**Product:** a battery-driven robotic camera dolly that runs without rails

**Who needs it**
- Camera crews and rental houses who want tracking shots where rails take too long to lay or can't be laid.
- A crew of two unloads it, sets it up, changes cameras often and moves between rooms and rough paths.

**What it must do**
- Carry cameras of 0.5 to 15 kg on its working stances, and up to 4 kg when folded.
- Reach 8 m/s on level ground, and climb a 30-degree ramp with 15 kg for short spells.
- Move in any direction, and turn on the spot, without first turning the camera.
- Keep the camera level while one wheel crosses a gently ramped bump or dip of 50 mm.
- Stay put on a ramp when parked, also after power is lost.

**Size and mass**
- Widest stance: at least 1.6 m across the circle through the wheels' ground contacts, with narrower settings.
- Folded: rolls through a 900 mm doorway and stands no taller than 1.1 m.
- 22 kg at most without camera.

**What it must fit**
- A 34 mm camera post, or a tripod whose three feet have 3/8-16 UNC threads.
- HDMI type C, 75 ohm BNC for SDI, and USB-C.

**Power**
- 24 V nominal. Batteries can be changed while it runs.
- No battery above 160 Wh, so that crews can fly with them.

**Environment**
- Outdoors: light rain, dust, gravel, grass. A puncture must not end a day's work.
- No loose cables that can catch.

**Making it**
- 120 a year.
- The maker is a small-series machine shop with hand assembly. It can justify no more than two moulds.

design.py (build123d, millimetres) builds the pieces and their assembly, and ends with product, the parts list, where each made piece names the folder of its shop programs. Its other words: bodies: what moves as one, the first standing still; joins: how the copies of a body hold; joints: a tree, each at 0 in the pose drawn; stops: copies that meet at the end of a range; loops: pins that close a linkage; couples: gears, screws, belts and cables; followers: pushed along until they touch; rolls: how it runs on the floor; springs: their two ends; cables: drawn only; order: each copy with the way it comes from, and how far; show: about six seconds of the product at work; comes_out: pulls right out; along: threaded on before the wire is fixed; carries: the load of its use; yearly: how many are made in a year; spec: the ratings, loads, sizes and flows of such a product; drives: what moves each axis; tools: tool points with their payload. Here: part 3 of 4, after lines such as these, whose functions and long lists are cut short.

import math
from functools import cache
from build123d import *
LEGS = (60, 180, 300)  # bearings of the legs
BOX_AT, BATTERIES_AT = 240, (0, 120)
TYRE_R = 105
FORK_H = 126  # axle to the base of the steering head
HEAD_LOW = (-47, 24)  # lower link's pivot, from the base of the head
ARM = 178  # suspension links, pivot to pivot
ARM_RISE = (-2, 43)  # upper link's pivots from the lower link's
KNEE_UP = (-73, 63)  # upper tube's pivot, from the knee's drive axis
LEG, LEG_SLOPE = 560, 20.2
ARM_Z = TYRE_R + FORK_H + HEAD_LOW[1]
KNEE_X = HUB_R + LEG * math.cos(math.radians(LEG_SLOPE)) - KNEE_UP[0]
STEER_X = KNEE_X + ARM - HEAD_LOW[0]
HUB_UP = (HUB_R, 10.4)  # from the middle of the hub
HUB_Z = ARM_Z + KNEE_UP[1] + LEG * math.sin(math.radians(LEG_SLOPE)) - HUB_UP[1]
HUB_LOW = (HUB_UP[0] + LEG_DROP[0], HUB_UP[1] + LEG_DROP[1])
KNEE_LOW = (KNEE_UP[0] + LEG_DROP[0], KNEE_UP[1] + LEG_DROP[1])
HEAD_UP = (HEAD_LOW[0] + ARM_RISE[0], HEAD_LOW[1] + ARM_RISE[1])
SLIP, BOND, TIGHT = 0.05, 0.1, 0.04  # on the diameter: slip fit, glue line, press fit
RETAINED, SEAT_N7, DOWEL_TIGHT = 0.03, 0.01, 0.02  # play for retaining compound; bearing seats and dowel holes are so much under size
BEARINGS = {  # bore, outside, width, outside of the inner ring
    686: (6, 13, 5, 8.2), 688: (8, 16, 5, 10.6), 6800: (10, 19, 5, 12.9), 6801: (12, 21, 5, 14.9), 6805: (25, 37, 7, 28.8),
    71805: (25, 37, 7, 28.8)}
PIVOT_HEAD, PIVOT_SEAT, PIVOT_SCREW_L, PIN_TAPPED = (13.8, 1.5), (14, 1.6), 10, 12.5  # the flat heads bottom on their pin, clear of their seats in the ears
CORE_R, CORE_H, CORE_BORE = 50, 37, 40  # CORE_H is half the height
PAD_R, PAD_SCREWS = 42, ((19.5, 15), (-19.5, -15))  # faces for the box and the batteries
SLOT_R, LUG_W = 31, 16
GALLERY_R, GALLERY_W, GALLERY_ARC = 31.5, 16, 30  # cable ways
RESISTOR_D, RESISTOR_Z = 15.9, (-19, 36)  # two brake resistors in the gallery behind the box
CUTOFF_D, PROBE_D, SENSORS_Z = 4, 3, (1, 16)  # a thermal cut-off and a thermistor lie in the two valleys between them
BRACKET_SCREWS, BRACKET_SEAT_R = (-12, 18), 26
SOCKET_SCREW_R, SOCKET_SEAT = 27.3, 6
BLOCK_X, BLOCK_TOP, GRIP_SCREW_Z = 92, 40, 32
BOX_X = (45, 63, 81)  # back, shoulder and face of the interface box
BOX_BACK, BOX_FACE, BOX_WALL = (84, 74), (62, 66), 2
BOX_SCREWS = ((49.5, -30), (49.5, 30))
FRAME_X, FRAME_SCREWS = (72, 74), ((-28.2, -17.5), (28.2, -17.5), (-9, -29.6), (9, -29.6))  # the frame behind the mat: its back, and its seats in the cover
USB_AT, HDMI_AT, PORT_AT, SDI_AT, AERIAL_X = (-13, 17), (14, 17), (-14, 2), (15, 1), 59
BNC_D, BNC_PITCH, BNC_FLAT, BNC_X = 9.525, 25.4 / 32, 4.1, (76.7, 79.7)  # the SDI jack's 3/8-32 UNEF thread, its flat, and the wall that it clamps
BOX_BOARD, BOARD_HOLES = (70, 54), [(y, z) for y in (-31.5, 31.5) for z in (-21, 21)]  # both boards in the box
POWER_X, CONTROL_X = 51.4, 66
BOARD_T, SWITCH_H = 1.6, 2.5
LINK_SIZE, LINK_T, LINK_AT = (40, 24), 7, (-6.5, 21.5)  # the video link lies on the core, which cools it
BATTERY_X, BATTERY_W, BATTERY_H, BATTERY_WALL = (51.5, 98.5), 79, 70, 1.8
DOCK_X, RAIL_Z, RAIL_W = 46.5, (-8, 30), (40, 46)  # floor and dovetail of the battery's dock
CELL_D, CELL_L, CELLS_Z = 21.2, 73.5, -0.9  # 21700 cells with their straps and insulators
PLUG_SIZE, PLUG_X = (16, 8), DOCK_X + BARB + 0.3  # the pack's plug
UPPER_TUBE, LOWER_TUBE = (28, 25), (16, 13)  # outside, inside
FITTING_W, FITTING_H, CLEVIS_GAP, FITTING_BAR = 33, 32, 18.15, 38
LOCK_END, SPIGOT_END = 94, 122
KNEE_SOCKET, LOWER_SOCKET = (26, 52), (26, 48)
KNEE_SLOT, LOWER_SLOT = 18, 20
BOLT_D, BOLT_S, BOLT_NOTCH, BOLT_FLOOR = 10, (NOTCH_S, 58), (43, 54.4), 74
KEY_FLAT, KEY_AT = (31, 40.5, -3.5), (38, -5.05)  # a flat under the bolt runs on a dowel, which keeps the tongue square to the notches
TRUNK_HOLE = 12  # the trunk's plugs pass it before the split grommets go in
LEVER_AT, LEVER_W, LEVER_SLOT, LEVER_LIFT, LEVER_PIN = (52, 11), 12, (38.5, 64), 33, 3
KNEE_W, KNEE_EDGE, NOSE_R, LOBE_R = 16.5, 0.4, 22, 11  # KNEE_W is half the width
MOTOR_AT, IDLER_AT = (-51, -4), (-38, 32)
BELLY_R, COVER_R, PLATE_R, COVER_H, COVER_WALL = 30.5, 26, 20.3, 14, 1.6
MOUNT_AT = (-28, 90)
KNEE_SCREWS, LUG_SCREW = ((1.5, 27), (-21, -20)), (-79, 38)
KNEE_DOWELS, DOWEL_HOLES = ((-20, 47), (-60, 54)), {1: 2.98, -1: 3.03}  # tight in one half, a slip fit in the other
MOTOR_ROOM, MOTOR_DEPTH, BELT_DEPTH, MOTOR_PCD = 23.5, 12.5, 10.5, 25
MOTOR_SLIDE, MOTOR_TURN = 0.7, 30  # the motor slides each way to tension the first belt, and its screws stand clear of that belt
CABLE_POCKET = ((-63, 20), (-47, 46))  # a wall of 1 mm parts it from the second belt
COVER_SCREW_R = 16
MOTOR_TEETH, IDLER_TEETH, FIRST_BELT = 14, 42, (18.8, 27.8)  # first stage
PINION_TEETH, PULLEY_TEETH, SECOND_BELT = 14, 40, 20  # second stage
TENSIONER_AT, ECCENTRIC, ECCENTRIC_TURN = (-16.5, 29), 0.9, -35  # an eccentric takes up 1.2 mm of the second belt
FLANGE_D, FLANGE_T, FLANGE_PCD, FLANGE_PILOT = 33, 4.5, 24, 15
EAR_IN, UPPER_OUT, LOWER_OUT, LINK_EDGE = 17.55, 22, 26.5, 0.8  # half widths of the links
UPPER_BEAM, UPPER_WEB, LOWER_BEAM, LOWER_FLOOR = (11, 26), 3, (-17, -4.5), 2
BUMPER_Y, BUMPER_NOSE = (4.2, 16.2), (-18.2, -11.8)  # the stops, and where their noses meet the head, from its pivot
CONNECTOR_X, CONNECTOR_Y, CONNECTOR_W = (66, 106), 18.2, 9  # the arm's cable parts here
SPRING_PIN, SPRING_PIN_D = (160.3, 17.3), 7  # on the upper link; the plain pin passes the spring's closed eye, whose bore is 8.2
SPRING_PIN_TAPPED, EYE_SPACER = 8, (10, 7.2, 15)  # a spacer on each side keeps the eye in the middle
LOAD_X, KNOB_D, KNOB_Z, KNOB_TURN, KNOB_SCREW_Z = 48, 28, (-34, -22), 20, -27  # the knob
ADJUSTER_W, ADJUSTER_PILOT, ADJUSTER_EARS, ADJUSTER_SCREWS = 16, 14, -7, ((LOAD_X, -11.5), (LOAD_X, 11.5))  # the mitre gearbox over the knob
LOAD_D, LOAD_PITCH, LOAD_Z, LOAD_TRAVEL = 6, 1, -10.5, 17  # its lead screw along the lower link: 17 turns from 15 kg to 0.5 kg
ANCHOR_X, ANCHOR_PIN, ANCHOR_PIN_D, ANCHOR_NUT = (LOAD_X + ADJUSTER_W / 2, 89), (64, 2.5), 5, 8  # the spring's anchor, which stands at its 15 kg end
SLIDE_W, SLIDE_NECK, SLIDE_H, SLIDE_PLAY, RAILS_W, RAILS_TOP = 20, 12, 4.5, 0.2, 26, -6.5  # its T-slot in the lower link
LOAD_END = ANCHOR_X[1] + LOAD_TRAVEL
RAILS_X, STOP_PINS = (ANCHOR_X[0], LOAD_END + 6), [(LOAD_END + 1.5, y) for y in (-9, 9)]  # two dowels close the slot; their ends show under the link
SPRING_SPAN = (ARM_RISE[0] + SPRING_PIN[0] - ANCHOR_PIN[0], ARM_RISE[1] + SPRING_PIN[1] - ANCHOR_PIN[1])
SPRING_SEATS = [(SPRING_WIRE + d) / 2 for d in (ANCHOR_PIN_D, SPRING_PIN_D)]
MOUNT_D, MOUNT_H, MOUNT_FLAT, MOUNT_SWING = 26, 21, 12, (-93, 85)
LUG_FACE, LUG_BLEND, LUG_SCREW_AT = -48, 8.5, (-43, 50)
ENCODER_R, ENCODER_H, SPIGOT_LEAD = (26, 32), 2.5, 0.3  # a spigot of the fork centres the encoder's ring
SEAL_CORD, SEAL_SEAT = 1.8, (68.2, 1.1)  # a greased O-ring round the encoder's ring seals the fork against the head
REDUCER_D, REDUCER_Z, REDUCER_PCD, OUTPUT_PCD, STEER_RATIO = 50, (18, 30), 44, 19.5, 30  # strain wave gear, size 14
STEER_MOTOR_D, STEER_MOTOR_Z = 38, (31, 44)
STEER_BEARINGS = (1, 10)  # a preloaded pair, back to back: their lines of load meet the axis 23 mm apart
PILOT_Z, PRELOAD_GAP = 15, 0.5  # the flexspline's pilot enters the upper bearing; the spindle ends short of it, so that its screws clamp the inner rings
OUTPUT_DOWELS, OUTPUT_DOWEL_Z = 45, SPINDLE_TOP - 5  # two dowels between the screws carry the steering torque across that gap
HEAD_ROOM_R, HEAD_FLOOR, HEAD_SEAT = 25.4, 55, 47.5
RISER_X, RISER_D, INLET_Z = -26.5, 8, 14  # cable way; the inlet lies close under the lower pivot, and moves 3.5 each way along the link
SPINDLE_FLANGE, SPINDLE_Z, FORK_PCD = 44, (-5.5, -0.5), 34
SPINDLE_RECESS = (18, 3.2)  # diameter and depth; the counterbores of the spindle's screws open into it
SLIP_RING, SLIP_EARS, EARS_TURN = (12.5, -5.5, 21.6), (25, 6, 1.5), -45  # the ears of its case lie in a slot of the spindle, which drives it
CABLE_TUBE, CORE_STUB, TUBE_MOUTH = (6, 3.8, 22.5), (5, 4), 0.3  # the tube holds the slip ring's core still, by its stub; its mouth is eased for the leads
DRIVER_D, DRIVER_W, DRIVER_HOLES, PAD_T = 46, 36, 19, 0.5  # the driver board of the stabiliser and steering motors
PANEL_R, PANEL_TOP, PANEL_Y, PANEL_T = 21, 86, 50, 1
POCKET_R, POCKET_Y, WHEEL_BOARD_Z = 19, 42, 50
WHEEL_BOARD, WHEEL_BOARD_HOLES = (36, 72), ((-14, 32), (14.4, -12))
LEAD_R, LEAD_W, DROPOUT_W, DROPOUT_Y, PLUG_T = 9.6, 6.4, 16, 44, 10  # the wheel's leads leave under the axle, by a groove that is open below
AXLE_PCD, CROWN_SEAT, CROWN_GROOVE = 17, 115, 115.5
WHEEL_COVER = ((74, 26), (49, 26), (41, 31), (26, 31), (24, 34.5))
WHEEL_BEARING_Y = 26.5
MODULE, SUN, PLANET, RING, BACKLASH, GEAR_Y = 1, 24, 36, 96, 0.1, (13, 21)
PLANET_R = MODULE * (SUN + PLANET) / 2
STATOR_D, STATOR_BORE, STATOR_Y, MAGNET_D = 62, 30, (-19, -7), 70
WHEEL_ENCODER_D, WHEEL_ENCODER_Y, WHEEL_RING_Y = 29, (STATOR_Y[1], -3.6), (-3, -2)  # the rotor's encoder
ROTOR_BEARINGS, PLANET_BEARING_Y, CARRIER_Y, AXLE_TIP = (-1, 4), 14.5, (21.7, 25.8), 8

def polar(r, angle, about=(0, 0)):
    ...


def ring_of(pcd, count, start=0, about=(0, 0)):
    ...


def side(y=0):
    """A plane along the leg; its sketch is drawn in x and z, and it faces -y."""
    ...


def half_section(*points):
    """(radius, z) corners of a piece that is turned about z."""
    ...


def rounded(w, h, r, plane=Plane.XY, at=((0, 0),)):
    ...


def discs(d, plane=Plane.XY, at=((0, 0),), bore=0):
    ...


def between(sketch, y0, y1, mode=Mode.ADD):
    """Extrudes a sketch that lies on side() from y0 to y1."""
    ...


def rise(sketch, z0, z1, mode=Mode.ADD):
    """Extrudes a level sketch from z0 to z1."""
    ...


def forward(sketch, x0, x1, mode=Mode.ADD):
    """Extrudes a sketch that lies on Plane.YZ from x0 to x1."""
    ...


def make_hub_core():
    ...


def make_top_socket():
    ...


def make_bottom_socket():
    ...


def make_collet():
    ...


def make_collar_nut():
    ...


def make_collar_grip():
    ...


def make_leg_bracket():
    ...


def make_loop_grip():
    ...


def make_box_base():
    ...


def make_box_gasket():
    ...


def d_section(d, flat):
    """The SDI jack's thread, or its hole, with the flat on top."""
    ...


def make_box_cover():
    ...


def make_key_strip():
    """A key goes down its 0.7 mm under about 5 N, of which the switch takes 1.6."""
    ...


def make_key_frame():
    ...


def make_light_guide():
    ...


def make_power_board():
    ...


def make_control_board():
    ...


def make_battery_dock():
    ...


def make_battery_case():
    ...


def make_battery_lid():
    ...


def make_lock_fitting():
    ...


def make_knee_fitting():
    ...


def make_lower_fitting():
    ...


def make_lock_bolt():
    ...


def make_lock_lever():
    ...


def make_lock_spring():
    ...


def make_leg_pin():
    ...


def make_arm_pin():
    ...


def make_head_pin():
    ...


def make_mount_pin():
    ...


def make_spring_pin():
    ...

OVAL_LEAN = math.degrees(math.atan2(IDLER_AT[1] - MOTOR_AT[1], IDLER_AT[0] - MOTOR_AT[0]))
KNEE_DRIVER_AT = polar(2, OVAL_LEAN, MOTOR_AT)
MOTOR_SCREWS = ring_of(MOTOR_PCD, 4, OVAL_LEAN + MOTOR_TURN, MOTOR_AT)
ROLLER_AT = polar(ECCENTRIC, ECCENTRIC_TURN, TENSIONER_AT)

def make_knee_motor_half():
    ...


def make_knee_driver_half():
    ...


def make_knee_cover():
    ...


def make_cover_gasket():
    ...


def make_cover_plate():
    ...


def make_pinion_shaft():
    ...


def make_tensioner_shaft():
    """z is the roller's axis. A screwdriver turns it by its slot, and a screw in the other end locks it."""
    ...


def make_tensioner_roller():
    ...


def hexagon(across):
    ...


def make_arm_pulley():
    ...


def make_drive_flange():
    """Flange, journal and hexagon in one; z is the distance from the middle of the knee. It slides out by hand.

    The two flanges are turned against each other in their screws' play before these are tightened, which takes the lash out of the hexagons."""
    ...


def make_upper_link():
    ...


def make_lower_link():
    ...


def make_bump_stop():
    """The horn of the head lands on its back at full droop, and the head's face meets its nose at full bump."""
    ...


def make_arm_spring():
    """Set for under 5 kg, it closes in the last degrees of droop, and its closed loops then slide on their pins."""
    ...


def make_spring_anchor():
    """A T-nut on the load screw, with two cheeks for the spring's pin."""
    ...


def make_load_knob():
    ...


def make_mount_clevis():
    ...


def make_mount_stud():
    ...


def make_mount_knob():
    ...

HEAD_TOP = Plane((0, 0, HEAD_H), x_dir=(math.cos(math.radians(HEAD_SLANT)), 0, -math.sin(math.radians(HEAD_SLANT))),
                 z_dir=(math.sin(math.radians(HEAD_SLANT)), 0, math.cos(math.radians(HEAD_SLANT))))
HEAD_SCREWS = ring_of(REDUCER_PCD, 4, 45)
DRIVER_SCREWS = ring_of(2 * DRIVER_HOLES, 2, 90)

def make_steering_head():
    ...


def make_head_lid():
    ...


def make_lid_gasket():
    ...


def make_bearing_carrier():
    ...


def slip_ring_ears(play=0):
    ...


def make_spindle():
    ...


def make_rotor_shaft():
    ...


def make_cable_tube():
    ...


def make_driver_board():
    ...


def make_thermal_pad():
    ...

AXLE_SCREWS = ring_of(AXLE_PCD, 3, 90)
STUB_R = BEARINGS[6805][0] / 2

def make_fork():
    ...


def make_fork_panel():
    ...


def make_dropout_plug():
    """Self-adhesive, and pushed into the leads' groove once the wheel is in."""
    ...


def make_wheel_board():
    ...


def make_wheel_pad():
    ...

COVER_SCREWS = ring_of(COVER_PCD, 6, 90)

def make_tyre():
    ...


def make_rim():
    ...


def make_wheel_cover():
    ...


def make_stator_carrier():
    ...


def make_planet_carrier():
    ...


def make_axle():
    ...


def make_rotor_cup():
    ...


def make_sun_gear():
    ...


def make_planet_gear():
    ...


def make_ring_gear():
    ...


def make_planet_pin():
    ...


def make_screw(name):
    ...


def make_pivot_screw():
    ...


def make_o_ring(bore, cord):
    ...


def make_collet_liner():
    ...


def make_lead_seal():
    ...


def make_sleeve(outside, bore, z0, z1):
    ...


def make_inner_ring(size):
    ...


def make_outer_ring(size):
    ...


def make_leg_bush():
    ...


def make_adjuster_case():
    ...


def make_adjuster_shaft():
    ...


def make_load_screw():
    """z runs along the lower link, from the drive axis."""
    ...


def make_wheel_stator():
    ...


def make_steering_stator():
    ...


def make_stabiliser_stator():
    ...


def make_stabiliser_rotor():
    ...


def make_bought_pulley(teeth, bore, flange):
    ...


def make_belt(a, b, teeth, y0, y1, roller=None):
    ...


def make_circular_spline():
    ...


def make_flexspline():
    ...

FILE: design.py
@cache
def make_wave_generator():
    z0, z1 = REDUCER_Z[1] - 5.5, REDUCER_Z[1] - 0.5
    with BuildPart() as plug:
        rise(discs(35.2), z0, z1)
        rise(discs(10 + RETAINED) - rounded(2, 10, 0, at=[(5.5 + RETAINED, 0)]), z0, z1, Mode.SUBTRACT)
    return plug.part


@cache
def make_slip_ring_core():
    with BuildPart() as core:
        rise(discs(7, bore=CABLE_TUBE[1]), SLIP_RING[1] + 2.1, CABLE_TUBE[2])
        rise(discs(CORE_STUB[0] - SLIP, bore=CABLE_TUBE[1]), CABLE_TUBE[2], CABLE_TUBE[2] + CORE_STUB[1])
    return core.part


@cache
def make_slip_ring_case():
    with BuildPart() as case:
        rise(discs(SLIP_RING[0]), *SLIP_RING[1:])
        rise(slip_ring_ears(), SLIP_RING[1], SLIP_RING[1] + SLIP_EARS[2])
        rise(discs(7.1), SLIP_RING[1] + 2, SLIP_RING[2], Mode.SUBTRACT)
    return case.part


@cache
def make_arm_encoder():
    with BuildPart() as encoder:
        rise(discs(14), 0, 5)
        rise(discs(9), 0, 2.3, Mode.SUBTRACT)
    return encoder.part


@cache
def make_cell_pack():
    x, z = sum(BATTERY_X) / 2, CELLS_Z
    with BuildPart() as pack:
        between(discs(CELL_D, side(), [(x + i * (CELL_D - 0.1) / 2, z + k * (CELL_D - 0.1)) for i in (-1, 1) for k in (-1, 0, 1)]), 1.8 - BATTERY_W / 2, CELL_L + 1.8 - BATTERY_W / 2)
        between(rounded(22, 2.2, 0, side(), [(x - 3, z + 1.5 * CELL_D + 0.6)]), -30, 30)  # protection board
    return pack.part


@cache
def make_block(x0, x1, w, h, r=0):
    with BuildPart() as block:
        forward(rounded(w, h, r, Plane.YZ), x0, x1)
    return block.part


@cache
def make_panel_socket(w, h, r):
    inside = BOX_X[2] - 3
    with BuildPart() as socket:
        forward(rounded(w + 3, h + 3, 0.5, Plane.YZ), inside - 5, inside)
        forward(rounded(w, h, r, Plane.YZ), inside, BOX_X[2] - 1.4)
        forward(rounded(w - 0.8, h - 0.8, max(r - 0.4, 0), Plane.YZ), inside - 4, BOX_X[2], Mode.SUBTRACT)
    return socket.part


@cache
def make_sdi_socket():
    (inside, outside), tip = BNC_X, BOX_X[2] + 11
    with BuildPart() as socket:  # 75 ohm BNC, IEC 61169-8
        forward(discs(6, Plane.YZ), inside - 7, inside - 3)
        forward(d_section(BNC_D, BNC_FLAT), inside - 3, outside)
        forward(discs(11.8, Plane.YZ), outside, outside + 2)
        forward(discs(9.6, Plane.YZ), outside + 2, tip)
        with Locations((tip - 4.2, 0, 0)):
            Cylinder(1, 11)  # bayonet studs
        forward(discs(8.2, Plane.YZ, bore=2), tip - 8, tip, Mode.SUBTRACT)
    return socket.part


@cache
def make_sdi_nut():
    with BuildPart() as nut:
        rise(hexagon(12.7) - discs(BNC_D), -2.4, 0)
    return nut.part


@cache
def make_aerial():
    inside = BOX_WALL - BOX_BACK[1] / 2
    with BuildPart() as aerial:
        revolve(half_section((0, inside - 38), (2, inside - 38), (3, inside - 37), (3, inside - 8), (3.25, inside - 8), (3.25, inside), (4.5, inside), (4.5, inside + 3), (0, inside + 3)), Axis.Z)
    return aerial.part


# ---- Where the pieces sit
HUB = Pos(0, 0, HUB_Z)
BOX = HUB * Rot(0, 0, BOX_AT)
BATTERIES = [HUB * Rot(0, 0, angle) for angle in BATTERIES_AT]
HUB_ENDS = [HUB * Rot(0, 0, LEGS[0]) * Pos(0, 0, CORE_H), HUB * Rot(0, 0, LEGS[0]) * Rot(180, 0, 0) * Pos(0, 0, CORE_H)]
UPPER, LOWER = (HUB * Pos(x, 0, z) * Rot(0, LEG_SLOPE, 0) for x, z in (HUB_UP, HUB_LOW))
FAR_END = Pos(LEG, 0, 0) * Rot(0, 0, 180)
KNEE = Pos(KNEE_X, 0, ARM_Z)
UPPER_ARM = KNEE * Pos(ARM_RISE[0], 0, ARM_RISE[1])
MOUNT = KNEE * Pos(MOUNT_AT[0], 0, MOUNT_AT[1])
KNOB = KNEE * Pos(LOAD_X, 0, 0) * Rot(0, 0, KNOB_TURN)
LOAD = KNEE * Pos(0, 0, LOAD_Z) * Rot(0, 90, 0)
HEAD = Pos(STEER_X, 0, TYRE_R + FORK_H)
FORK = Pos(STEER_X, 0, TYRE_R)
WHEEL = FORK * Rot(-90, 0, 0)
SPRING = KNEE * Pos(ANCHOR_PIN[0], 0, ANCHOR_PIN[1]) * Rot(0, math.degrees(math.atan2(*SPRING_SPAN)), 0) * Pos(0, 0, -SPRING_SEATS[0])
PLANETS = [WHEEL * Rot(0, 0, angle) * Pos(PLANET_R, 0, 0) * Rot(0, 0, 180 / PLANET) for angle in (0, 120, 240)]
FRONT = Location(Plane.YZ)


def facing(frame, at, y, way=None, turn=0):
    """A place at x, z of a frame and y to its side; its z axis points outward, or the given way."""
    way = way or math.copysign(1, y)
    return frame * Pos(at[0], y, at[1]) * Rot(0, -turn, 0) * Rot(-90 * way, 0, 0)


def both(frame, points, y):
    return [facing(frame, at, way * y) for at in points for way in (1, -1)]


def level(frame, points, z, down=False):
    return [frame * Pos(x, y, z) * Rot(180 * down, 0, 0) for x, y in points]


def fronts(frame, points, x):
    return [frame * Pos(x, y, z) * FRONT for y, z in points]


def on(body, *places):
    return [(body, place) for place in places]


def in_valley(d, way):
    """Where a rod lies against both brake resistors, outside them (way 1) or inside (way -1)."""
    x, y = RESISTORS[0]
    return x + way * math.sqrt(((RESISTOR_D + d + BOND) / 2) ** 2 - y ** 2), 0


RESISTORS = [polar(GALLERY_R, way * GALLERY_ARC / 2) for way in (1, -1)]
CUTOFF_AT, PROBE_AT = in_valley(CUTOFF_D, 1), in_valley(PROBE_D, -1)
ORIGIN, TUBE_ENDS, LINK_ENDS = (0, 0), [(0, 0), (LEG, 0)], [(0, 0), (ARM, 0)]

COVERS = [facing(KNEE, MOTOR_AT, KNEE_W, turn=OVAL_LEAN), facing(KNEE, IDLER_AT, -KNEE_W, turn=OVAL_LEAN + 180)]
MOTOR, IDLER = facing(KNEE, MOTOR_AT, 0, 1, OVAL_LEAN), facing(KNEE, IDLER_AT, 0, 1)
DRIVERS = [("knee", facing(KNEE, KNEE_DRIVER_AT, -KNEE_W, turn=OVAL_LEAN - 90)), ("head", HEAD * Pos(0, 0, HEAD_FLOOR))]
WHEEL_DRIVER = facing(FORK, (0, WHEEL_BOARD_Z), -POCKET_Y)
TENSIONER = facing(KNEE, ROLLER_AT, 0, 1, ECCENTRIC_TURN)
WHEEL_SIDES = [WHEEL, WHEEL * Rot(0, 180, 0)]
BEARING_SEATS = {  # body of the inner ring, body of the outer ring, place
    "Drive bearing": (6801, [("lower link", "knee", place) for place in both(KNEE, [ORIGIN], KNEE_W - 5)]),
    "Idler bearing": (686, [("idler", "knee", place) for place in both(KNEE, [IDLER_AT], BELT_DEPTH)]),
    "Steering bearing": (71805, [("fork", "head", HEAD * Pos(0, 0, z)) for z in STEER_BEARINGS]),
    "Shaft bearing": (6800, [("steering rotor", "head", HEAD * Pos(0, 0, STEER_MOTOR_Z[1]))]),
    "Wheel bearing": (6805, [("fork", "wheel", place * Pos(0, 0, WHEEL_BEARING_Y)) for place in WHEEL_SIDES]),
    "Rotor bearing": (6801, [("fork", "wheel rotor", WHEEL * Pos(0, 0, z)) for z in ROTOR_BEARINGS]),
    "Planet bearing": (688, [("fork", f"planet {k}", place * Pos(0, 0, PLANET_BEARING_Y)) for k, place in zip("abc", PLANETS)]),
}

ON_HUB = {
    "Hub core": on("hub", HUB),
    "Top socket": on("hub", HUB_ENDS[0]),
    "Bottom socket": on("hub", HUB_ENDS[1]),
    "Socket screw": on("hub", *[p for end in HUB_ENDS for p in level(end, ring_of(2 * SOCKET_SCREW_R, 3), SOCKET_SEAT)]),
    "Collet": on("hub", *HUB_ENDS),
    "Collet liner": on("hub", *HUB_ENDS),
    "Brake resistor": on("hub", *level(BOX, RESISTORS, 0)),
    "Thermal cut-off": on("hub", BOX * Pos(*CUTOFF_AT)),
    "Brake thermistor": on("hub", BOX * Pos(*PROBE_AT)),
    "Collar nut": list(zip(("top collar", "bottom collar"), HUB_ENDS)),
    "Collar grip": list(zip(("top collar", "bottom collar"), HUB_ENDS)),
    "Loop grip": on("hub", BOX),
    "Grip screw": on("hub", *[p for leg in LEGS[1:] for p in fronts(HUB * Rot(0, 0, leg), [(0, GRIP_SCREW_Z)], BLOCK_X)]),
    **{name: on("hub", BOX) for name in ("Box base", "Box cover", "Key strip", "Key frame", "Light guide")},
    "Frame screw": on("hub", *[place * Rot(180, 0, 0) for place in fronts(BOX, FRAME_SCREWS, FRAME_X[0])]),
    "Pad screw": on("hub", *[p for pad in (BOX, *BATTERIES) for p in fronts(pad, PAD_SCREWS, BOX_X[0])]),
    "Power board": on("hub", *fronts(BOX, [ORIGIN], POWER_X)),
    "Control board": on("hub", *fronts(BOX, [ORIGIN], CONTROL_X)),
    "Board spacer": on("hub", *fronts(BOX, BOARD_HOLES, POWER_X + BOARD_T)),
    "Stack screw": on("hub", *fronts(BOX, BOARD_HOLES, CONTROL_X + BOARD_T)),
    "Box gasket": on("hub", *fronts(BOX, [ORIGIN], BOX_X[0])),
    "Box screw": on("hub", *level(BOX, BOX_SCREWS, BOX_BACK[1] / 2), *level(BOX, BOX_SCREWS, -BOX_BACK[1] / 2, True)),
    "Video transmitter": on("hub", BOX * Pos(0, *LINK_AT)),
    "SDI nut": on("hub", *fronts(BOX, [SDI_AT], BNC_X[0])),
    **{name: on("hub", BOX * Pos(0, *at)) for name, at in (("USB socket", USB_AT), ("HDMI socket", HDMI_AT), ("Extension socket", PORT_AT), ("SDI socket", SDI_AT))},
    "Aerial": on("hub", BOX * Pos(AERIAL_X, 0, 0)),
    **{name: on("hub", *BATTERIES) for name in ("Battery dock", "Battery case", "Battery lid", "Battery cells")},
    "Battery socket": on("hub", *[b * Pos(0, 0, RAIL_Z[0] - 4) for b in BATTERIES]),
    "Battery plug": on("hub", *[b * Pos(0, 0, RAIL_Z[0] + 4) for b in BATTERIES]),
}

ON_LEG = {
    "Leg bracket": on("hub", HUB),
    "Bracket screw": on("hub", *[HUB * Pos(BRACKET_SEAT_R, 0, z) * Rot(0, -90, 0) for z in BRACKET_SCREWS]),
    "Leg bush": on("hub", *both(HUB, [HUB_UP, HUB_LOW], LUG_W / 2)) + on("knee", *both(KNEE, [KNEE_UP, KNEE_LOW], LUG_W / 2), *both(KNEE, [ARM_RISE], KNEE_W))
    + on("head", *both(HEAD, [HEAD_UP, HEAD_LOW], KNEE_W)),
    "Leg pin": [(body, facing(frame, at, 0, 1)) for at in TUBE_ENDS for body, frame in (("upper tube", UPPER), ("lower tube", LOWER))],
    "Pivot screw": [(body, place) for body, frame, pivots, half in (
        ("upper tube", UPPER, TUBE_ENDS, FITTING_W / 2), ("lower tube", LOWER, TUBE_ENDS, FITTING_W / 2), ("upper link", UPPER_ARM, LINK_ENDS, UPPER_OUT),
        ("lower link", KNEE, LINK_ENDS[1:], LOWER_OUT)) for place in both(frame, pivots, half - PIVOT_HEAD[1])],
    "Lock fitting": on("upper tube", UPPER),
    "Upper tube": on("upper tube", UPPER * FRONT),
    "Knee fitting": on("upper tube", UPPER * FAR_END),
    "Lower fitting": on("lower tube", LOWER, LOWER * FAR_END),
    "Lower tube": on("lower tube", LOWER * FRONT),
    "Cable bush": on("lower tube", LOWER * FRONT, LOWER * FAR_END * FRONT),
    "Knee bush": on("knee", facing(KNEE, CABLE_POCKET[1], -MOTOR_DEPTH)),
    "Lock bolt": on("lock bolt", UPPER),
    "Lock spring": on("upper tube", UPPER * Pos(BOLT_S[1], 0, 0) * FRONT),
    "Lock lever": on("lock lever", UPPER),
    "Lever pin": on("upper tube", *[facing(UPPER, at, -14, 1) for at in (LEVER_AT, KEY_AT)]),
    **{name: on("knee", KNEE) for name in ("Knee motor half", "Knee driver half", "First belt", "Second belt")},
    "Knee dowel": on("knee", *[facing(KNEE, at, -5, 1) for at in KNEE_DOWELS]),
    "Knee screw": on("knee", *[facing(KNEE, at, KNEE_W - 7) for at in KNEE_SCREWS]),
    "Cover screw": on("knee", *[p for cover in COVERS for p in level(cover, ring_of(2 * COVER_SCREW_R, 2, 90), 6.3)], facing(KNEE, LUG_SCREW, LUG_W / 2 - 3.5))
    + on("lower link", *both(KNEE, ring_of(FLANGE_PCD, 3, 60), LOWER_OUT + FLANGE_T - 3)),
    "Stabiliser stator": on("knee", MOTOR),
    "Stabiliser rotor": on("stabiliser rotor", MOTOR),
    "Motor screw": on("knee", *[facing(KNEE, at, KNEE_W) for at in MOTOR_SCREWS]),
    "Motor pulley": on("stabiliser rotor", MOTOR),
    "Idler pulley": on("idler", IDLER),
    "Pinion shaft": on("idler", IDLER),
    "Encoder magnet": on("idler", facing(KNEE, IDLER_AT, -BELT_DEPTH - BEARINGS[686][2])),
    "Arm encoder": on("knee", facing(KNEE, IDLER_AT, -KNEE_W)),
    "Tensioner shaft": on("knee", TENSIONER),
    "Tensioner roller": on("roller", TENSIONER),
    "Tensioner screw": on("knee", facing(KNEE, TENSIONER_AT, KNEE_W)),
    "Arm pulley": on("lower link", facing(KNEE, ORIGIN, 0, 1)),
    "Drive flange": on("lower link", *[facing(KNEE, ORIGIN, 0, way) for way in (1, -1)]),
    "Knee cover": on("knee", *COVERS),
    "Cover gasket": on("knee", *COVERS),
    "Cover plate": on("knee", *[cover * Pos(0, 0, COVER_H) for cover in COVERS]),
    "Thermal pad": DRIVERS,
    "Driver board": [(body, place * Pos(0, 0, PAD_T)) for body, place in DRIVERS],
    "Wheel pad": on("fork", WHEEL_DRIVER),
    "Wheel board": on("fork", WHEEL_DRIVER * Pos(0, 0, PAD_T)),
    "Board screw": on("knee", *level(DRIVERS[0][1], DRIVER_SCREWS, PAD_T + BOARD_T)) + on("fork", *level(WHEEL_DRIVER, WHEEL_BOARD_HOLES, PAD_T + BOARD_T)),
    "Mount clevis": on("mount", MOUNT),
    "Mount pin": on("mount", facing(MOUNT, ORIGIN, 0, 1)),
    "Mount screw": on("mount", *both(MOUNT, [ORIGIN], MOUNT_FLAT)),
    "Mount stud": on("mount knob", MOUNT),
    "Mount knob": on("mount knob", MOUNT),
    "Upper link": on("upper link", UPPER_ARM),
    "Lower link": on("lower link", KNEE),
    "Arm pin": on("upper link", *[facing(UPPER_ARM, at, 0, 1) for at in LINK_ENDS]),
    "Head pin": on("lower link", facing(KNEE, LINK_ENDS[1], 0, 1)),
    "Arm connector": on("lower link", KNEE * Pos(0, CONNECTOR_Y, LOWER_BEAM[0] + LOWER_FLOOR + CONNECTOR_W / 2)),
    "Arm spring": on("lower link", SPRING),
    "Spring pin": on("upper link", facing(UPPER_ARM, SPRING_PIN, 0, 1)),
    "Eye spacer": on("upper link", *both(UPPER_ARM, [SPRING_PIN], EAR_IN - EYE_SPACER[2])),
    "Spring pin screw": on("upper link", *both(UPPER_ARM, [SPRING_PIN], UPPER_OUT)),
    "Bump stop": on("lower link", *[KNEE * Location(side(y)) for y in (BUMPER_Y[1], -BUMPER_Y[0])]),
    "Spring anchor": on("anchor", KNEE),
    "Anchor pin": on("anchor", facing(KNEE, ANCHOR_PIN, -SLIDE_NECK / 2, 1)),
    "Adjuster case": on("lower link", KNEE),
    "Adjuster screw": on("lower link", *level(KNEE, ADJUSTER_SCREWS, LOWER_BEAM[0], True)),
    "Adjuster shaft": on("load knob", KNEE),
    "Load knob": on("load knob", KNOB),
    "Knob screw": on("load knob", *fronts(KNOB, [(0, KNOB_SCREW_Z)], LOAD_D / 2 + 7.5)),
    "Load screw": on("load screw", LOAD),
    "Stop pin": on("lower link", *level(KNEE, STOP_PINS, LOWER_BEAM[0])),
    **{name: on("head", HEAD) for name in ("Steering head", "Head lid", "Bearing carrier", "Circular spline", "Steering stator", "Cable tube",
                                           "Slip ring core", "Steering encoder")},
    "Inlet grommet": on("head", *fronts(HEAD, [(0, INLET_Z)], LUG_FACE)),
    "Lug screw": on("head", *both(HEAD, [LUG_SCREW_AT], KNEE_W)),
    "Lid gasket": on("head", HEAD * Location(HEAD_TOP)),
    "Lid washer": on("head", *level(HEAD, DRIVER_SCREWS, HEAD_FLOOR + PAD_T + BOARD_T + 5)),
    "Head screw": on("head", *level(HEAD, HEAD_SCREWS, HEAD_SEAT)),
    "Lid screw": on("head", *level(HEAD, DRIVER_SCREWS, HEAD_FLOOR + PAD_T + BOARD_T + 5.5)),
    **{name: on("steering rotor", HEAD) for name in ("Rotor shaft", "Steering rotor", "Wave generator")},
    **{name: on("fork", HEAD) for name in ("Spindle", "Bearing spacer", "Flexspline", "Slip ring case", "Encoder ring")},
    "Steering seal": on("fork", HEAD * Pos(0, 0, (SPINDLE_Z[1] - SEAL_SEAT[1]) / 2)),
    "Spindle dowel": on("fork", *level(HEAD, ring_of(OUTPUT_PCD, 2, OUTPUT_DOWELS), OUTPUT_DOWEL_Z)),
    "Spindle screw": on("fork", *level(HEAD, ring_of(OUTPUT_PCD, 4), SPINDLE_Z[0] + SPINDLE_RECESS[1], True)),
    "Fork": on("fork", FORK),
    "Fork screw": on("fork", *level(FORK, ring_of(FORK_PCD, 4, 45), CROWN_SEAT, True)),
    "Fork panel": on("fork", facing(FORK, (0, PANEL_TOP), PANEL_Y), facing(FORK, ORIGIN, -PANEL_Y)),
    "Axle screw": on("fork", *both(FORK, AXLE_SCREWS, POCKET_Y)),
    "Dropout plug": on("fork", FORK * Pos(0, 0, -STUB_R - PLUG_T)),
    **{name: on("fork", WHEEL) for name in ("Stator carrier", "Wheel stator", "Wheel encoder", "Lead seal", "Axle", "Planet carrier")},
    "Planet pin": on("fork", *PLANETS),
    "Planet gear": [(f"planet {k}", place) for k, place in zip("abc", PLANETS)],
    **{name: on("wheel rotor", WHEEL) for name in ("Rotor cup", "Wheel rotor", "Wheel encoder ring", "Sun gear")},
    **{name: on("wheel", WHEEL) for name in ("Ring gear", "Rim", "Tyre")},
    "Wheel cover": on("wheel", *WHEEL_SIDES),
    "Wheel screw": on("wheel", *[p for place in WHEEL_SIDES for p in level(place, COVER_SCREWS, WHEEL_COVER[0][1])]),
    **{f"{name} {ring} ring": [(seat[k], seat[2]) for seat in seats] for name, (_, seats) in BEARING_SEATS.items() for k, ring in enumerate(("inner", "outer"))},
}


def places(name):
    """Every place of a piece in the robot, leg after leg."""
    if name in ON_HUB:
        return [place for _, place in ON_HUB[name]]
    return [Rot(0, 0, leg) * place for leg in LEGS for _, place in ON_LEG[name]]


SCREWS = {  # all that go into metal get medium thread locker
    "Socket screw": "ISO4762 M4x12",
    "Grip screw": "ISO10642 M4x16",
    "Pad screw": "ISO10642 M4x10",
    "Box screw": "TAPPING 2.2x6.5",
    "Frame screw": "TAPPING 2.2x6.5",
    "Stack screw": "TAPPING 2.2x22",
    "Bracket screw": "ISO4762 M6x16",
    "Knee screw": "ISO4762 M3x16",
    "Cover screw": "ISO4762 M3x10",
    "Motor screw": "ISO7380 M3x8",
    "Board screw": "ISO4762 M2.5x6",
    "Mount screw": "ISO7380 M5x10",
    "Tensioner screw": "ISO10642 M3x8",
    "Lug screw": "ISO10642 M3x8",
    "Spring pin screw": "ISO10642 M3x10",
    "Adjuster screw": "ISO10642 M3x8",
    "Knob screw": "ISO4026 M4x8",
    "Head screw": "ISO4762 M3x35",
    "Lid screw": "ISO4762 M2.5x12",
    "Spindle screw": "ISO4762 M3x25",
    "Fork screw": "ISO4762 M4x10",
    "Axle screw": "ISO10642 M4x16",
    "Wheel screw": "ISO10642 M4x10",
}

if __name__ == "__main__":
    assembly = Compound(children=[
        *[place * make_hub_core() for place in places("Hub core")],  # Hub core
        *[place * make_top_socket() for place in places("Top socket")],  # Top socket
        *[place * make_bottom_socket() for place in places("Bottom socket")],  # Bottom socket
        *[place * make_collet() for place in places("Collet")],  # Collet
        *[place * make_collar_nut() for place in places("Collar nut")],  # Collar nut
        *[place * make_collar_grip() for place in places("Collar grip")],  # Collar grip
        *[place * make_leg_bracket() for place in places("Leg bracket")],  # Leg bracket
        *[place * make_loop_grip() for place in places("Loop grip")],  # Loop grip
        *[place * make_box_base() for place in places("Box base")],  # Box base
        *[place * make_box_cover() for place in places("Box cover")],  # Box cover
        *[place * make_box_gasket() for place in places("Box gasket")],  # Box gasket
        *[place * make_key_strip() for place in places("Key strip")],  # Key strip
        *[place * make_key_frame() for place in places("Key frame")],  # Key frame
        *[place * make_light_guide() for place in places("Light guide")],  # Light guide
        *[place * make_power_board() for place in places("Power board")],  # Power board
        *[place * make_control_board() for place in places("Control board")],  # Control board
        *[place * make_battery_dock() for place in places("Battery dock")],  # Battery dock
        *[place * make_battery_case() for place in places("Battery case")],  # Battery case
        *[place * make_battery_lid() for place in places("Battery lid")],  # Battery lid
        *[place * make_lock_fitting() for place in places("Lock fitting")],  # Lock fitting
        *[place * make_knee_fitting() for place in places("Knee fitting")],  # Knee fitting
        *[place * make_lower_fitting() for place in places("Lower fitting")],  # Lower fitting
        *[place * make_lock_bolt() for place in places("Lock bolt")],  # Lock bolt
        *[place * make_lock_lever() for place in places("Lock lever")],  # Lock lever
        *[place * make_lock_spring() for place in places("Lock spring")],  # Lock spring
        *[place * make_leg_pin() for place in places("Leg pin")],  # Leg pin
        *[place * make_arm_pin() for place in places("Arm pin")],  # Arm pin
        *[place * make_head_pin() for place in places("Head pin")],  # Head pin
        *[place * make_mount_pin() for place in places("Mount pin")],  # Mount pin
        *[place * make_spring_pin() for place in places("Spring pin")],  # Spring pin
        *[place * make_knee_motor_half() for place in places("Knee motor half")],  # Knee motor half
        *[place * make_knee_driver_half() for place in places("Knee driver half")],  # Knee driver half
        *[place * make_knee_cover() for place in places("Knee cover")],  # Knee cover
        *[place * make_cover_gasket() for place in places("Cover gasket")],  # Cover gasket
        *[place * make_cover_plate() for place in places("Cover plate")],  # Cover plate
        *[place * make_pinion_shaft() for place in places("Pinion shaft")],  # Pinion shaft
        *[place * make_tensioner_shaft() for place in places("Tensioner shaft")],  # Tensioner shaft
        *[place * make_tensioner_roller() for place in places("Tensioner roller")],  # Tensioner roller
        *[place * make_arm_pulley() for place in places("Arm pulley")],  # Arm pulley
        *[place * make_drive_flange() for place in places("Drive flange")],  # Drive flange
        *[place * make_upper_link() for place in places("Upper link")],  # Upper link
        *[place * make_lower_link() for place in places("Lower link")],  # Lower link
        *[place * make_arm_spring() for place in places("Arm spring")],  # Arm spring
        *[place * make_spring_anchor() for place in places("Spring anchor")],  # Spring anchor
        *[place * make_bump_stop() for place in places("Bump stop")],  # Bump stop
        *[place * make_load_knob() for place in places("Load knob")],  # Load knob
        *[place * make_mount_clevis() for place in places("Mount clevis")],  # Mount clevis
        *[place * make_mount_stud() for place in places("Mount stud")],  # Mount stud
        *[place * make_mount_knob() for place in places("Mount knob")],  # Mount knob
        *[place * make_steering_head() for place in places("Steering head")],  # Steering head
        *[place * make_head_lid() for place in places("Head lid")],  # Head lid
        *[place * make_lid_gasket() for place in places("Lid gasket")],  # Lid gasket
        *[place * make_bearing_carrier() for place in places("Bearing carrier")],  # Bearing carrier
        *[place * make_spindle() for place in places("Spindle")],  # Spindle
        *[place * make_rotor_shaft() for place in places("Rotor shaft")],  # Rotor shaft
        *[place * make_cable_tube() for place in places("Cable tube")],  # Cable tube
        *[place * make_driver_board() for place in places("Driver board")],  # Driver board
        *[place * make_thermal_pad() for place in places("Thermal pad")],  # Thermal pad
        *[place * make_fork() for place in places("Fork")],  # Fork
        *[place * make_fork_panel() for place in places("Fork panel")],  # Fork panel
        *[place * make_dropout_plug() for place in places("Dropout plug")],  # Dropout plug
        *[place * make_wheel_board() for place in places("Wheel board")],  # Wheel board
        *[place * make_wheel_pad() for place in places("Wheel pad")],  # Wheel pad
        *[place * make_tyre() for place in places("Tyre")],  # Tyre
        *[place * make_rim() for place in places("Rim")],  # Rim
        *[place * make_wheel_cover() for place in places("Wheel cover")],  # Wheel cover
        *[place * make_stator_carrier() for place in places("Stator carrier")],  # Stator carrier
        *[place * make_planet_carrier() for place in places("Planet carrier")],  # Planet carrier
        *[place * make_axle() for place in places("Axle")],  # Axle
        *[place * make_rotor_cup() for place in places("Rotor cup")],  # Rotor cup
        *[place * make_sun_gear() for place in places("Sun gear")],  # Sun gear
        *[place * make_planet_gear() for place in places("Planet gear")],  # Planet gear
        *[place * make_ring_gear() for place in places("Ring gear")],  # Ring gear
        *[place * make_planet_pin() for place in places("Planet pin")],  # Planet pin
        *[place * make_screw(SCREWS["Socket screw"]) for place in places("Socket screw")],  # Socket screw
        *[place * make_screw(SCREWS["Grip screw"]) for place in places("Grip screw")],  # Grip screw
        *[place * make_screw(SCREWS["Pad screw"]) for place in places("Pad screw")],  # Pad screw
        *[place * make_screw(SCREWS["Box screw"]) for place in places("Box screw")],  # Box screw
        *[place * make_screw(SCREWS["Frame screw"]) for place in places("Frame screw")],  # Frame screw
        *[place * make_screw(SCREWS["Stack screw"]) for place in places("Stack screw")],  # Stack screw
        *[place * make_screw(SCREWS["Bracket screw"]) for place in places("Bracket screw")],  # Bracket screw
        *[place * make_pivot_screw() for place in places("Pivot screw")],  # Pivot screw
        *[place * make_screw(SCREWS["Knee screw"]) for place in places("Knee screw")],  # Knee screw
        *[place * make_screw(SCREWS["Cover screw"]) for place in places("Cover screw")],  # Cover screw
        *[place * make_screw(SCREWS["Motor screw"]) for place in places("Motor screw")],  # Motor screw
        *[place * make_screw(SCREWS["Board screw"]) for place in places("Board screw")],  # Board screw
        *[place * make_screw(SCREWS["Mount screw"]) for place in places("Mount screw")],  # Mount screw
        *[place * make_screw(SCREWS["Tensioner screw"]) for place in places("Tensioner screw")],  # Tensioner screw
        *[place * make_screw(SCREWS["Lug screw"]) for place in places("Lug screw")],  # Lug screw
        *[place * make_screw(SCREWS["Spring pin screw"]) for place in places("Spring pin screw")],  # Spring pin screw
        *[place * make_screw(SCREWS["Adjuster screw"]) for place in places("Adjuster screw")],  # Adjuster screw
        *[place * make_screw(SCREWS["Knob screw"]) for place in places("Knob screw")],  # Knob screw
        *[place * make_screw(SCREWS["Head screw"]) for place in places("Head screw")],  # Head screw
        *[place * make_screw(SCREWS["Lid screw"]) for place in places("Lid screw")],  # Lid screw
        *[place * make_screw(SCREWS["Spindle screw"]) for place in places("Spindle screw")],  # Spindle screw
        *[place * make_screw(SCREWS["Fork screw"]) for place in places("Fork screw")],  # Fork screw
        *[place * make_screw(SCREWS["Axle screw"]) for place in places("Axle screw")],  # Axle screw
        *[place * make_screw(SCREWS["Wheel screw"]) for place in places("Wheel screw")],  # Wheel screw
        *[place * make_collet_liner() for place in places("Collet liner")],  # Collet liner
        *[place * make_sleeve(RESISTOR_D, 0, *RESISTOR_Z) for place in places("Brake resistor")],  # Brake resistor
        *[place * make_sleeve(CUTOFF_D, 0, *SENSORS_Z) for place in places("Thermal cut-off")],  # Thermal cut-off
        *[place * make_sleeve(PROBE_D, 0, *SENSORS_Z) for place in places("Brake thermistor")],  # Brake thermistor
        *[place * make_sleeve(5, 2.6, 0, CONTROL_X - POWER_X - BOARD_T) for place in places("Board spacer")],  # Board spacer
        *[place * make_block(PAD_R, PAD_R + LINK_T, *LINK_SIZE) for place in places("Video transmitter")],  # Video transmitter
        *[place * make_panel_socket(3.3, 9, 1.4) for place in places("USB socket")],  # USB socket
        *[place * make_panel_socket(3.9, 11.2, 0.9) for place in places("HDMI socket")],  # HDMI socket
        *[place * make_panel_socket(12, 7, 0.5) for place in places("Extension socket")],  # Extension socket
        *[place * make_sdi_socket() for place in places("SDI socket")],  # SDI socket
        *[place * make_sdi_nut() for place in places("SDI nut")],  # SDI nut
        *[place * make_aerial() for place in places("Aerial")],  # Aerial
        *[place * make_cell_pack() for place in places("Battery cells")],  # Battery cells
        *[place * make_block(DOCK_X - 0.5, BATTERY_X[0] - 0.4, *PLUG_SIZE) for place in places("Battery socket")],  # Battery socket
        *[place * make_block(PLUG_X, BATTERY_X[0], *PLUG_SIZE) for place in places("Battery plug")],  # Battery plug
        *[place * make_leg_bush() for place in places("Leg bush")],  # Leg bush
        *[place * make_sleeve(*UPPER_TUBE, LOCK_END, LEG - KNEE_SOCKET[0]) for place in places("Upper tube")],  # Upper tube
        *[place * make_sleeve(*LOWER_TUBE, LOWER_SOCKET[0], LEG - LOWER_SOCKET[0]) for place in places("Lower tube")],  # Lower tube
        *[place * make_sleeve(TRUNK_HOLE + TIGHT, 8.4, LOWER_SLOT, LOWER_SOCKET[0]) for place in places("Cable bush")],  # Cable bush
        *[place * make_sleeve(TRUNK_HOLE + TIGHT, 10.5, 0, KNEE_W - MOTOR_DEPTH) for place in places("Knee bush")],  # Knee bush
        *[place * make_sleeve(LEVER_PIN, 0, 0, 28) for place in places("Lever pin")],  # Lever pin
        *[place * make_sleeve(3, 0, 0, 10) for place in places("Knee dowel")],  # Knee dowel
        *[place * make_sleeve(*EYE_SPACER[:2], 0, EYE_SPACER[2]) for place in places("Eye spacer")],  # Eye spacer
        *[place * make_sleeve(ANCHOR_PIN_D, 0, 0, SLIDE_NECK) for place in places("Anchor pin")],  # Anchor pin
        *[place * make_belt(MOTOR_AT, IDLER_AT, (MOTOR_TEETH, IDLER_TEETH), *FIRST_BELT) for place in places("First belt")],  # First belt
        *[place * make_belt(IDLER_AT, ORIGIN, (PINION_TEETH, PULLEY_TEETH), -SECOND_BELT / 2, SECOND_BELT / 2, ROLLER_AT) for place in places("Second belt")],  # Second belt
        *[place * make_stabiliser_stator() for place in places("Stabiliser stator")],  # Stabiliser stator
        *[place * make_stabiliser_rotor() for place in places("Stabiliser rotor")],  # Stabiliser rotor
        *[place * make_bought_pulley(MOTOR_TEETH, 5 + RETAINED, 16) for place in places("Motor pulley")],  # Motor pulley
        *[place * make_bought_pulley(IDLER_TEETH, 6, 0) for place in places("Idler pulley")],  # Idler pulley
        *[place * make_sleeve(5, 0, 0, 2.5) for place in places("Encoder magnet")],  # Encoder magnet
        *[place * make_arm_encoder() for place in places("Arm encoder")],  # Arm encoder
        *[place * make_block(*CONNECTOR_X, CONNECTOR_W, CONNECTOR_W, 2.5) for place in places("Arm connector")],  # Arm connector
        *[place * make_adjuster_case() for place in places("Adjuster case")],  # Adjuster case
        *[place * make_adjuster_shaft() for place in places("Adjuster shaft")],  # Adjuster shaft
        *[place * make_load_screw() for place in places("Load screw")],  # Load screw
        *[place * make_sleeve(3, 0, 0, 10) for place in places("Stop pin")],  # Stop pin
        *[place * make_circular_spline() for place in places("Circular spline")],  # Circular spline
        *[place * make_flexspline() for place in places("Flexspline")],  # Flexspline
        *[place * make_wave_generator() for place in places("Wave generator")],  # Wave generator
        *[place * make_steering_stator() for place in places("Steering stator")],  # Steering stator
        *[place * make_sleeve(22, 12 + SLIP, STEER_MOTOR_Z[0] + 1.5, STEER_MOTOR_Z[1] - 1.5) for place in places("Steering rotor")],  # Steering rotor
        *[place * make_slip_ring_core() for place in places("Slip ring core")],  # Slip ring core
        *[place * make_slip_ring_case() for place in places("Slip ring case")],  # Slip ring case
        *[place * make_sleeve(2 * ENCODER_R[1], 2 * ENCODER_R[0], 0, ENCODER_H) for place in places("Steering encoder")],  # Steering encoder
        *[place * make_sleeve(2 * ENCODER_R[1], 2 * ENCODER_R[0], SPINDLE_Z[1] - SEAL_SEAT[1], SPINDLE_Z[1]) for place in places("Encoder ring")],  # Encoder ring
        *[place * make_o_ring(2 * ENCODER_R[1], SEAL_CORD) for place in places("Steering seal")],  # Steering seal
        *[place * make_sleeve(28.5, BEARINGS[71805][0] + SLIP, STEER_BEARINGS[0] + BEARINGS[71805][2], STEER_BEARINGS[1]) for place in places("Bearing spacer")],  # Bearing spacer
        *[place * make_sleeve(3, 0, 0, 10) for place in places("Spindle dowel")],  # Spindle dowel
        *[place * make_sleeve(6 + TIGHT, 4.5, 0, 5) for place in places("Inlet grommet")],  # Inlet grommet
        *[place * make_sleeve(6, 2.7, 0, 0.5) for place in places("Lid washer")],  # Lid washer
        *[place * make_sleeve(WHEEL_ENCODER_D, 14 + BOND, *WHEEL_ENCODER_Y) for place in places("Wheel encoder")],  # Wheel encoder
        *[place * make_sleeve(WHEEL_ENCODER_D, 19, *WHEEL_RING_Y) for place in places("Wheel encoder ring")],  # Wheel encoder ring

        *[place * make_lead_seal() for place in places("Lead seal")],  # Lead seal
        *[place * make_wheel_stator() for place in places("Wheel stator")],  # Wheel stator
        *[place * make_sleeve(MAGNET_D, STATOR_D + 1, STATOR_Y[0] - 1, STATOR_Y[1] + 1) for place in places("Wheel rotor")],  # Wheel rotor
        *[place * make_inner_ring(6801) for place in places("Drive bearing inner ring")],  # Drive bearing inner ring
        *[place * make_outer_ring(6801) for place in places("Drive bearing outer ring")],  # Drive bearing outer ring
        *[place * make_inner_ring(686) for place in places("Idler bearing inner ring")],  # Idler bearing inner ring
        *[place * make_outer_ring(686) for place in places("Idler bearing outer ring")],  # Idler bearing outer ring
        *[place * make_inner_ring(71805) for place in places("Steering bearing inner ring")],  # Steering bearing inner ring
        *[place * make_outer_ring(71805) for place in places("Steering bearing outer ring")],  # Steering bearing outer ring
        *[place * make_inner_ring(6800) for place in places("Shaft bearing inner ring")],  # Shaft bearing inner ring
        *[place * make_outer_ring(6800) for place in places("Shaft bearing outer ring")],  # Shaft bearing outer ring
        *[place * make_inner_ring(6805) for place in places("Wheel bearing inner ring")],  # Wheel bearing inner ring
        *[place * make_outer_ring(6805) for place in places("Wheel bearing outer ring")],  # Wheel bearing outer ring
        *[place * make_inner_ring(6801) for place in places("Rotor bearing inner ring")],  # Rotor bearing inner ring
        *[place * make_outer_ring(6801) for place in places("Rotor bearing outer ring")],  # Rotor bearing outer ring
        *[place * make_inner_ring(688) for place in places("Planet bearing inner ring")],  # Planet bearing inner ring
        *[place * make_outer_ring(688) for place in places("Planet bearing outer ring")],  # Planet bearing outer ring
    ])


# ---- The product
AL, HARD_AL, INOX, PA, POM = "aluminium 6061-T6", "aluminium 7075-T6", "stainless steel 303", "PA12", "acetal (POM)"
DARK, GREY, SILVER, STEEL = "#3a3a3c anodised", "#6e7073 anodised", "#d2d2d4 anodised", "stainless steel"
SHELL, GRIP, BLACK, CARBON = "#3a3a3c plastic", "#48484a plastic", "black plastic", "#2e2e31 plastic"
FOAM = ("foam", "black rubber")  # closed-cell EPDM
MADE = {
    "Hub core": (AL, DARK),
    "Top socket": (AL, SILVER),
    "Bottom socket": (AL, GREY),
    "Collet": ("PA6", BLACK),
    "Collar nut": (AL, DARK),
    "Collar grip": (PA, GRIP),
    "Leg bracket": (HARD_AL, DARK),
    "Loop grip": (AL, DARK),
    "Box base": (PA, SHELL),
    "Box cover": (PA, SHELL),
    "Box gasket": FOAM,
    "Key strip": ("rubber EPDM", "#48484a rubber"),
    "Key frame": (PA, SHELL),
    "Light guide": ("resin", "clear"),
    "Power board": ("FR4", "green plastic"),
    "Control board": ("FR4", "green plastic"),
    "Battery dock": (PA, SHELL),
    "Battery case": (PA, GRIP),
    "Battery lid": (PA, GRIP),
    "Lock fitting": (AL, DARK),
    "Knee fitting": (AL, DARK),
    "Lower fitting": (AL, DARK),
    "Lock bolt": (INOX, STEEL),
    "Lock lever": (AL, DARK),
    "Lock spring": ("stainless steel 304", STEEL),
    "Leg pin": (INOX, STEEL),
    "Arm pin": (INOX, STEEL),
    "Head pin": (INOX, STEEL),
    "Mount pin": (INOX, STEEL),
    "Spring pin": (INOX, STEEL),
    "Knee motor half": (AL, DARK),
    "Knee driver half": (AL, DARK),
    "Knee cover": (PA, SHELL),
    "Cover gasket": FOAM,
    "Cover plate": ("aluminium 5052-H32", SILVER),
    "Pinion shaft": (HARD_AL, SILVER),
    "Tensioner shaft": (INOX, STEEL),
    "Tensioner roller": (POM, "white plastic"),
    "Arm pulley": (AL, SILVER),
    "Drive flange": (HARD_AL, SILVER),
    "Upper link": (AL, SILVER),
    "Lower link": (AL, DARK),
    "Arm spring": ("spring steel", "#a3161f paint"),
    "Spring anchor": (HARD_AL, DARK),
    "Bump stop": ("TPU", "black rubber"),  # 95 Shore A
    "Load knob": (AL, DARK),
    "Mount clevis": (AL, DARK),
    "Mount stud": ("free-cutting steel 11SMnPb30", "blackened steel"),
    "Mount knob": (PA, GRIP),
    "Steering head": (AL, DARK),
    "Head lid": (PA, SHELL),
    "Lid gasket": FOAM,
    "Bearing carrier": (AL, SILVER),
    "Spindle": (HARD_AL, SILVER),
    "Rotor shaft": (INOX, STEEL),
    "Cable tube": (INOX, STEEL),
    "Driver board": ("FR4", "green plastic"),
    "Thermal pad": ("silicone", "#7f9fc0 plastic"),
    "Fork": ("aluminium A356", "#3a3a3c paint"),
    "Fork panel": ("phenolic laminate", CARBON),
    "Dropout plug": FOAM,
    "Wheel board": ("FR4", "green plastic"),
    "Wheel pad": ("silicone", "#7f9fc0 plastic"),
    "Tyre": ("rubber NR", "#2c2c2e rubber"),
    "Rim": (AL, DARK),
    "Wheel cover": (AL, GREY),
    "Stator carrier": (AL, SILVER),
    "Planet carrier": (AL, SILVER),
    "Axle": (INOX, STEEL),
    "Rotor cup": (AL, SILVER),
    "Sun gear": ("alloy steel 42CrMo4", "blackened steel"),
    "Planet gear": (POM, "white plastic"),
    "Ring gear": (HARD_AL, GREY),
    "Planet pin": (INOX, STEEL),
}


def bought(name, grams, material, finish, **more):
    return {"bought": name, "grams": grams, "material": material, "finish": finish, **more}


def thread(male, d, pitch, at, z0, z1):
    return {"male": male, "d": d, "pitch": pitch, "from": [*at, z0], "to": [*at, z1]}


STABILISER = "outrunner brushless motor 45 x 24, 24 V 120 W, 0.55 N m, 1 N m peak at 6 A, with Hall sensors"
STEERING_MOTOR = "frameless brushless motor 38 x 13, 24 V 80 W, 0.2 N m, with Hall sensors"
WHEEL_MOTOR = "frameless outer-rotor brushless motor 70 x 12, 24 V 120 W, 0.068 N m/A, 1.9 N m peak at 28 A, with Hall sensors"
REDUCER = "strain wave reducer, size 14, 30:1, hollow"
SLIP_RING_UNIT = "capsule slip ring 12.5 x 27 with an eared flange, 18 ways of 2 A, wired as 2 x 16 A and 2 signal ways"
ADJUSTER = "miniature mitre gearbox 1:1 with thrust bearing and M6 x 1 lead screw, 600 N"
RING_ENCODER = "absolute magnetic ring encoder 64 x 52"
WHEEL_ENCODER = "magnetic ring encoder 29 x 14, 16 bit"
ANGULAR_PAIR = "angular contact ball bearing 71805, 25 x 37 x 7, 25 degrees, matched for light preload"
PIECES = {
    **{name: {"folder": name.lower().replace(" ", "_"), "material": material, "finish": finish} for name, (material, finish) in MADE.items()},
    **{name: {"bought": size, "finish": "blackened steel"} for name, size in SCREWS.items()},
    **{f"{name} {ring} ring": {"bought": f"BEARING {size}"} for name, (size, _) in BEARING_SEATS.items() for ring in ("inner", "outer")},
    "Steering bearing inner ring": bought(ANGULAR_PAIR, 9, "bearing steel 100Cr6", "steel"),
    "Steering bearing outer ring": bought(ANGULAR_PAIR, 12, "bearing steel 100Cr6", "steel"),
    "Bearing spacer": bought("ground spacer ring 25 x 28.5 x 2", 2.3, "steel", "steel"),  # picked to the measured width of the carrier's shoulder, within 0.005
    "Pivot screw": bought("flat-head socket connector screw M5 x 10, head 13.8 x 1.5, class 10.9", 3.1, "steel", "blackened steel", threads=[thread(True, 5, 0.8, ORIGIN, 0, -PIVOT_SCREW_L)]),
    "Steering seal": {"bought": "ORING 64x1.8"},
    "Lid washer": {"bought": "NYLON M2.5"},
    "Lever pin": {"bought": "ISO2338 3x28"},
    "Knee dowel": {"bought": "ISO2338 3x10"},
    "Anchor pin": {"bought": "ISO2338 5x12"},
    "Stop pin": {"bought": "ISO2338 3x10"},
    "Spindle dowel": {"bought": "ISO2338 3x10"},
    "Encoder magnet": {"bought": "MAGNET 5x2.5"},
    "Upper tube": bought("carbon fibre tube 28 x 25, 440 long", 86, "carbon fibre", CARBON),
    "Lower tube": bought("carbon fibre tube 16 x 13, 508 long", 54, "carbon fibre", CARBON),
    "Leg bush": bought("flanged plain bearing 8 x 10 x 7.5, tinned steel lined with PTFE", 2.4, "steel", "zinc steel"),
    "Cable bush": bought("split rubber grommet for a 12 mm hole, bore 8.4", 0.4, "rubber", "black rubber"),
    "Knee bush": bought("split rubber grommet for a 12 mm hole, bore 10.5", 0.1, "rubber", "black rubber"),
    "Inlet grommet": bought("rubber grommet for a 6 mm hole", 0.1, "rubber", "black rubber"),
    "Lead seal": bought("silicone sealant round the leads", 0.1, "silicone", "black rubber"),
    "Collet liner": bought("self-adhesive rubber grip tape 16 x 0.8", 1.5, "rubber", "black rubber"),
    "Arm connector": bought("sealed in-line cable connector, 2 x 20 A and 2 signal ways, mated", 6, "plastic", BLACK),
    "Brake resistor": bought("wirewound ceramic resistor 2.2 ohm 25 W, 16 x 55", 24, "ceramic", "white plastic"),
    "Thermal cut-off": bought("thermal fuse 157 C, 25 A, 4 x 15, sleeved", 1.2, "brass", "white plastic"),
    "Brake thermistor": bought("NTC thermistor probe 100k, 3 x 15, 250 C, with lead", 0.6, "steel", "steel"),
    "Eye spacer": bought("nylon spacer 10 x 7.2 x 15", 0.65, "PA6", BLACK),
    "Board spacer": bought("nylon spacer 5 x 2.6 x 13", 0.2, "PA6", "white plastic"),
    "First belt": bought("toothed belt GT3, 3 mm pitch, 165 long, 9 wide", 4, "rubber", "black rubber"),
    "Second belt": bought("toothed belt GT3, 3 mm pitch, 186 long, 20 wide", 10, "rubber", "black rubber"),
    "Motor pulley": bought("timing pulley GT3, 14 teeth, 5 mm D bore", 3, AL, "aluminium"),
    "Idler pulley": bought("timing pulley GT3, 42 teeth, 6 mm D bore", 30, AL, "aluminium"),
    "Stabiliser stator": bought(STABILISER, 100, "steel", "copper", threads=[thread(False, 3, 0.5, at, MOTOR_DEPTH, MOTOR_DEPTH - 4) for at in ring_of(MOTOR_PCD, 4, -MOTOR_TURN)]),
    "Stabiliser rotor": bought(STABILISER, 63, "steel", "blackened steel"),
    "Adjuster case": bought(ADJUSTER, 18, AL, DARK, threads=[thread(False, 3, 0.5, at, LOWER_BEAM[0] + LOWER_FLOOR, ADJUSTER_EARS) for at in ADJUSTER_SCREWS]),
    "Adjuster shaft": bought(ADJUSTER, 4, INOX, STEEL),
    "Load screw": bought(ADJUSTER, 14, INOX, STEEL, threads=[thread(True, LOAD_D, LOAD_PITCH, ORIGIN, ANCHOR_X[0], LOAD_END)]),
    "Arm encoder": bought("on-axis magnetic angle encoder module, 14 bit", 2, "plastic", BLACK),
    "Steering stator": bought(STEERING_MOTOR, 45, "steel", "copper"),
    "Steering rotor": bought(STEERING_MOTOR, 18, "steel", "steel"),
    "Circular spline": bought(REDUCER, 55, "steel", "steel"),
    "Flexspline": bought(REDUCER, 25, "steel", "steel", threads=[thread(False, 3, 0.5, at, PILOT_Z, PILOT_Z + 9) for at in ring_of(OUTPUT_PCD, 4)]),
    "Wave generator": bought(REDUCER, 22, "steel", "steel"),
    "Slip ring core": bought(SLIP_RING_UNIT, 4, "brass", "brass"),
    "Slip ring case": bought(SLIP_RING_UNIT, 6, "plastic", BLACK),
    "Steering encoder": bought(RING_ENCODER, 5, "FR4", "green plastic"),
    "Encoder ring": bought(RING_ENCODER, 6, "steel", "blackened steel"),
    "Wheel stator": bought(WHEEL_MOTOR, 200, "steel", "copper"),
    "Wheel rotor": bought(WHEEL_MOTOR, 75, "steel", "steel"),
    "Wheel encoder": bought(WHEEL_ENCODER, 2, "FR4", "green plastic"),
    "Wheel encoder ring": bought(WHEEL_ENCODER, 2, "steel", "blackened steel"),
    "Battery cells": bought("lithium-ion battery, six 21700 cells, 22.2 V 4.9 Ah 108 Wh, with protection board, fuse and thermistor", 430, "steel", "#3b6fb5 plastic"),
    "Battery socket": bought("keyed blade battery connector 30 A, socket", 3, "plastic", BLACK),
    "Battery plug": bought("keyed blade battery connector 30 A, plug", 3, "plastic", BLACK),
    "Video transmitter": bought("video and radio link module 5.8 GHz, 5 V 3 W, HDMI and SDI in", 14, "aluminium", "aluminium"),
    "USB socket": bought("USB-C panel socket with lead", 2, "plastic", BLACK),
    "HDMI socket": bought("HDMI type C panel socket with lead", 2, "plastic", BLACK),
    "Extension socket": bought("6-way panel socket for a radio receiver, with lead", 2, "plastic", BLACK),
    "SDI socket": bought("BNC bulkhead jack 75 ohm with right-angle lead", 8, "brass", "chrome",
                         threads=[{"male": True, "d": BNC_D, "pitch": BNC_PITCH, "from": [BNC_X[1], 0, 0], "to": [BNC_X[0] - 3, 0, 0]}]),
    "SDI nut": bought("thin nut 3/8-32 UNEF", 1.4, "brass", "chrome", threads=[thread(False, BNC_D, BNC_PITCH, ORIGIN, 0, -2.4)]),
    "Aerial": bought("stub antenna 5.8 GHz with lead", 4, "plastic", BLACK),
}
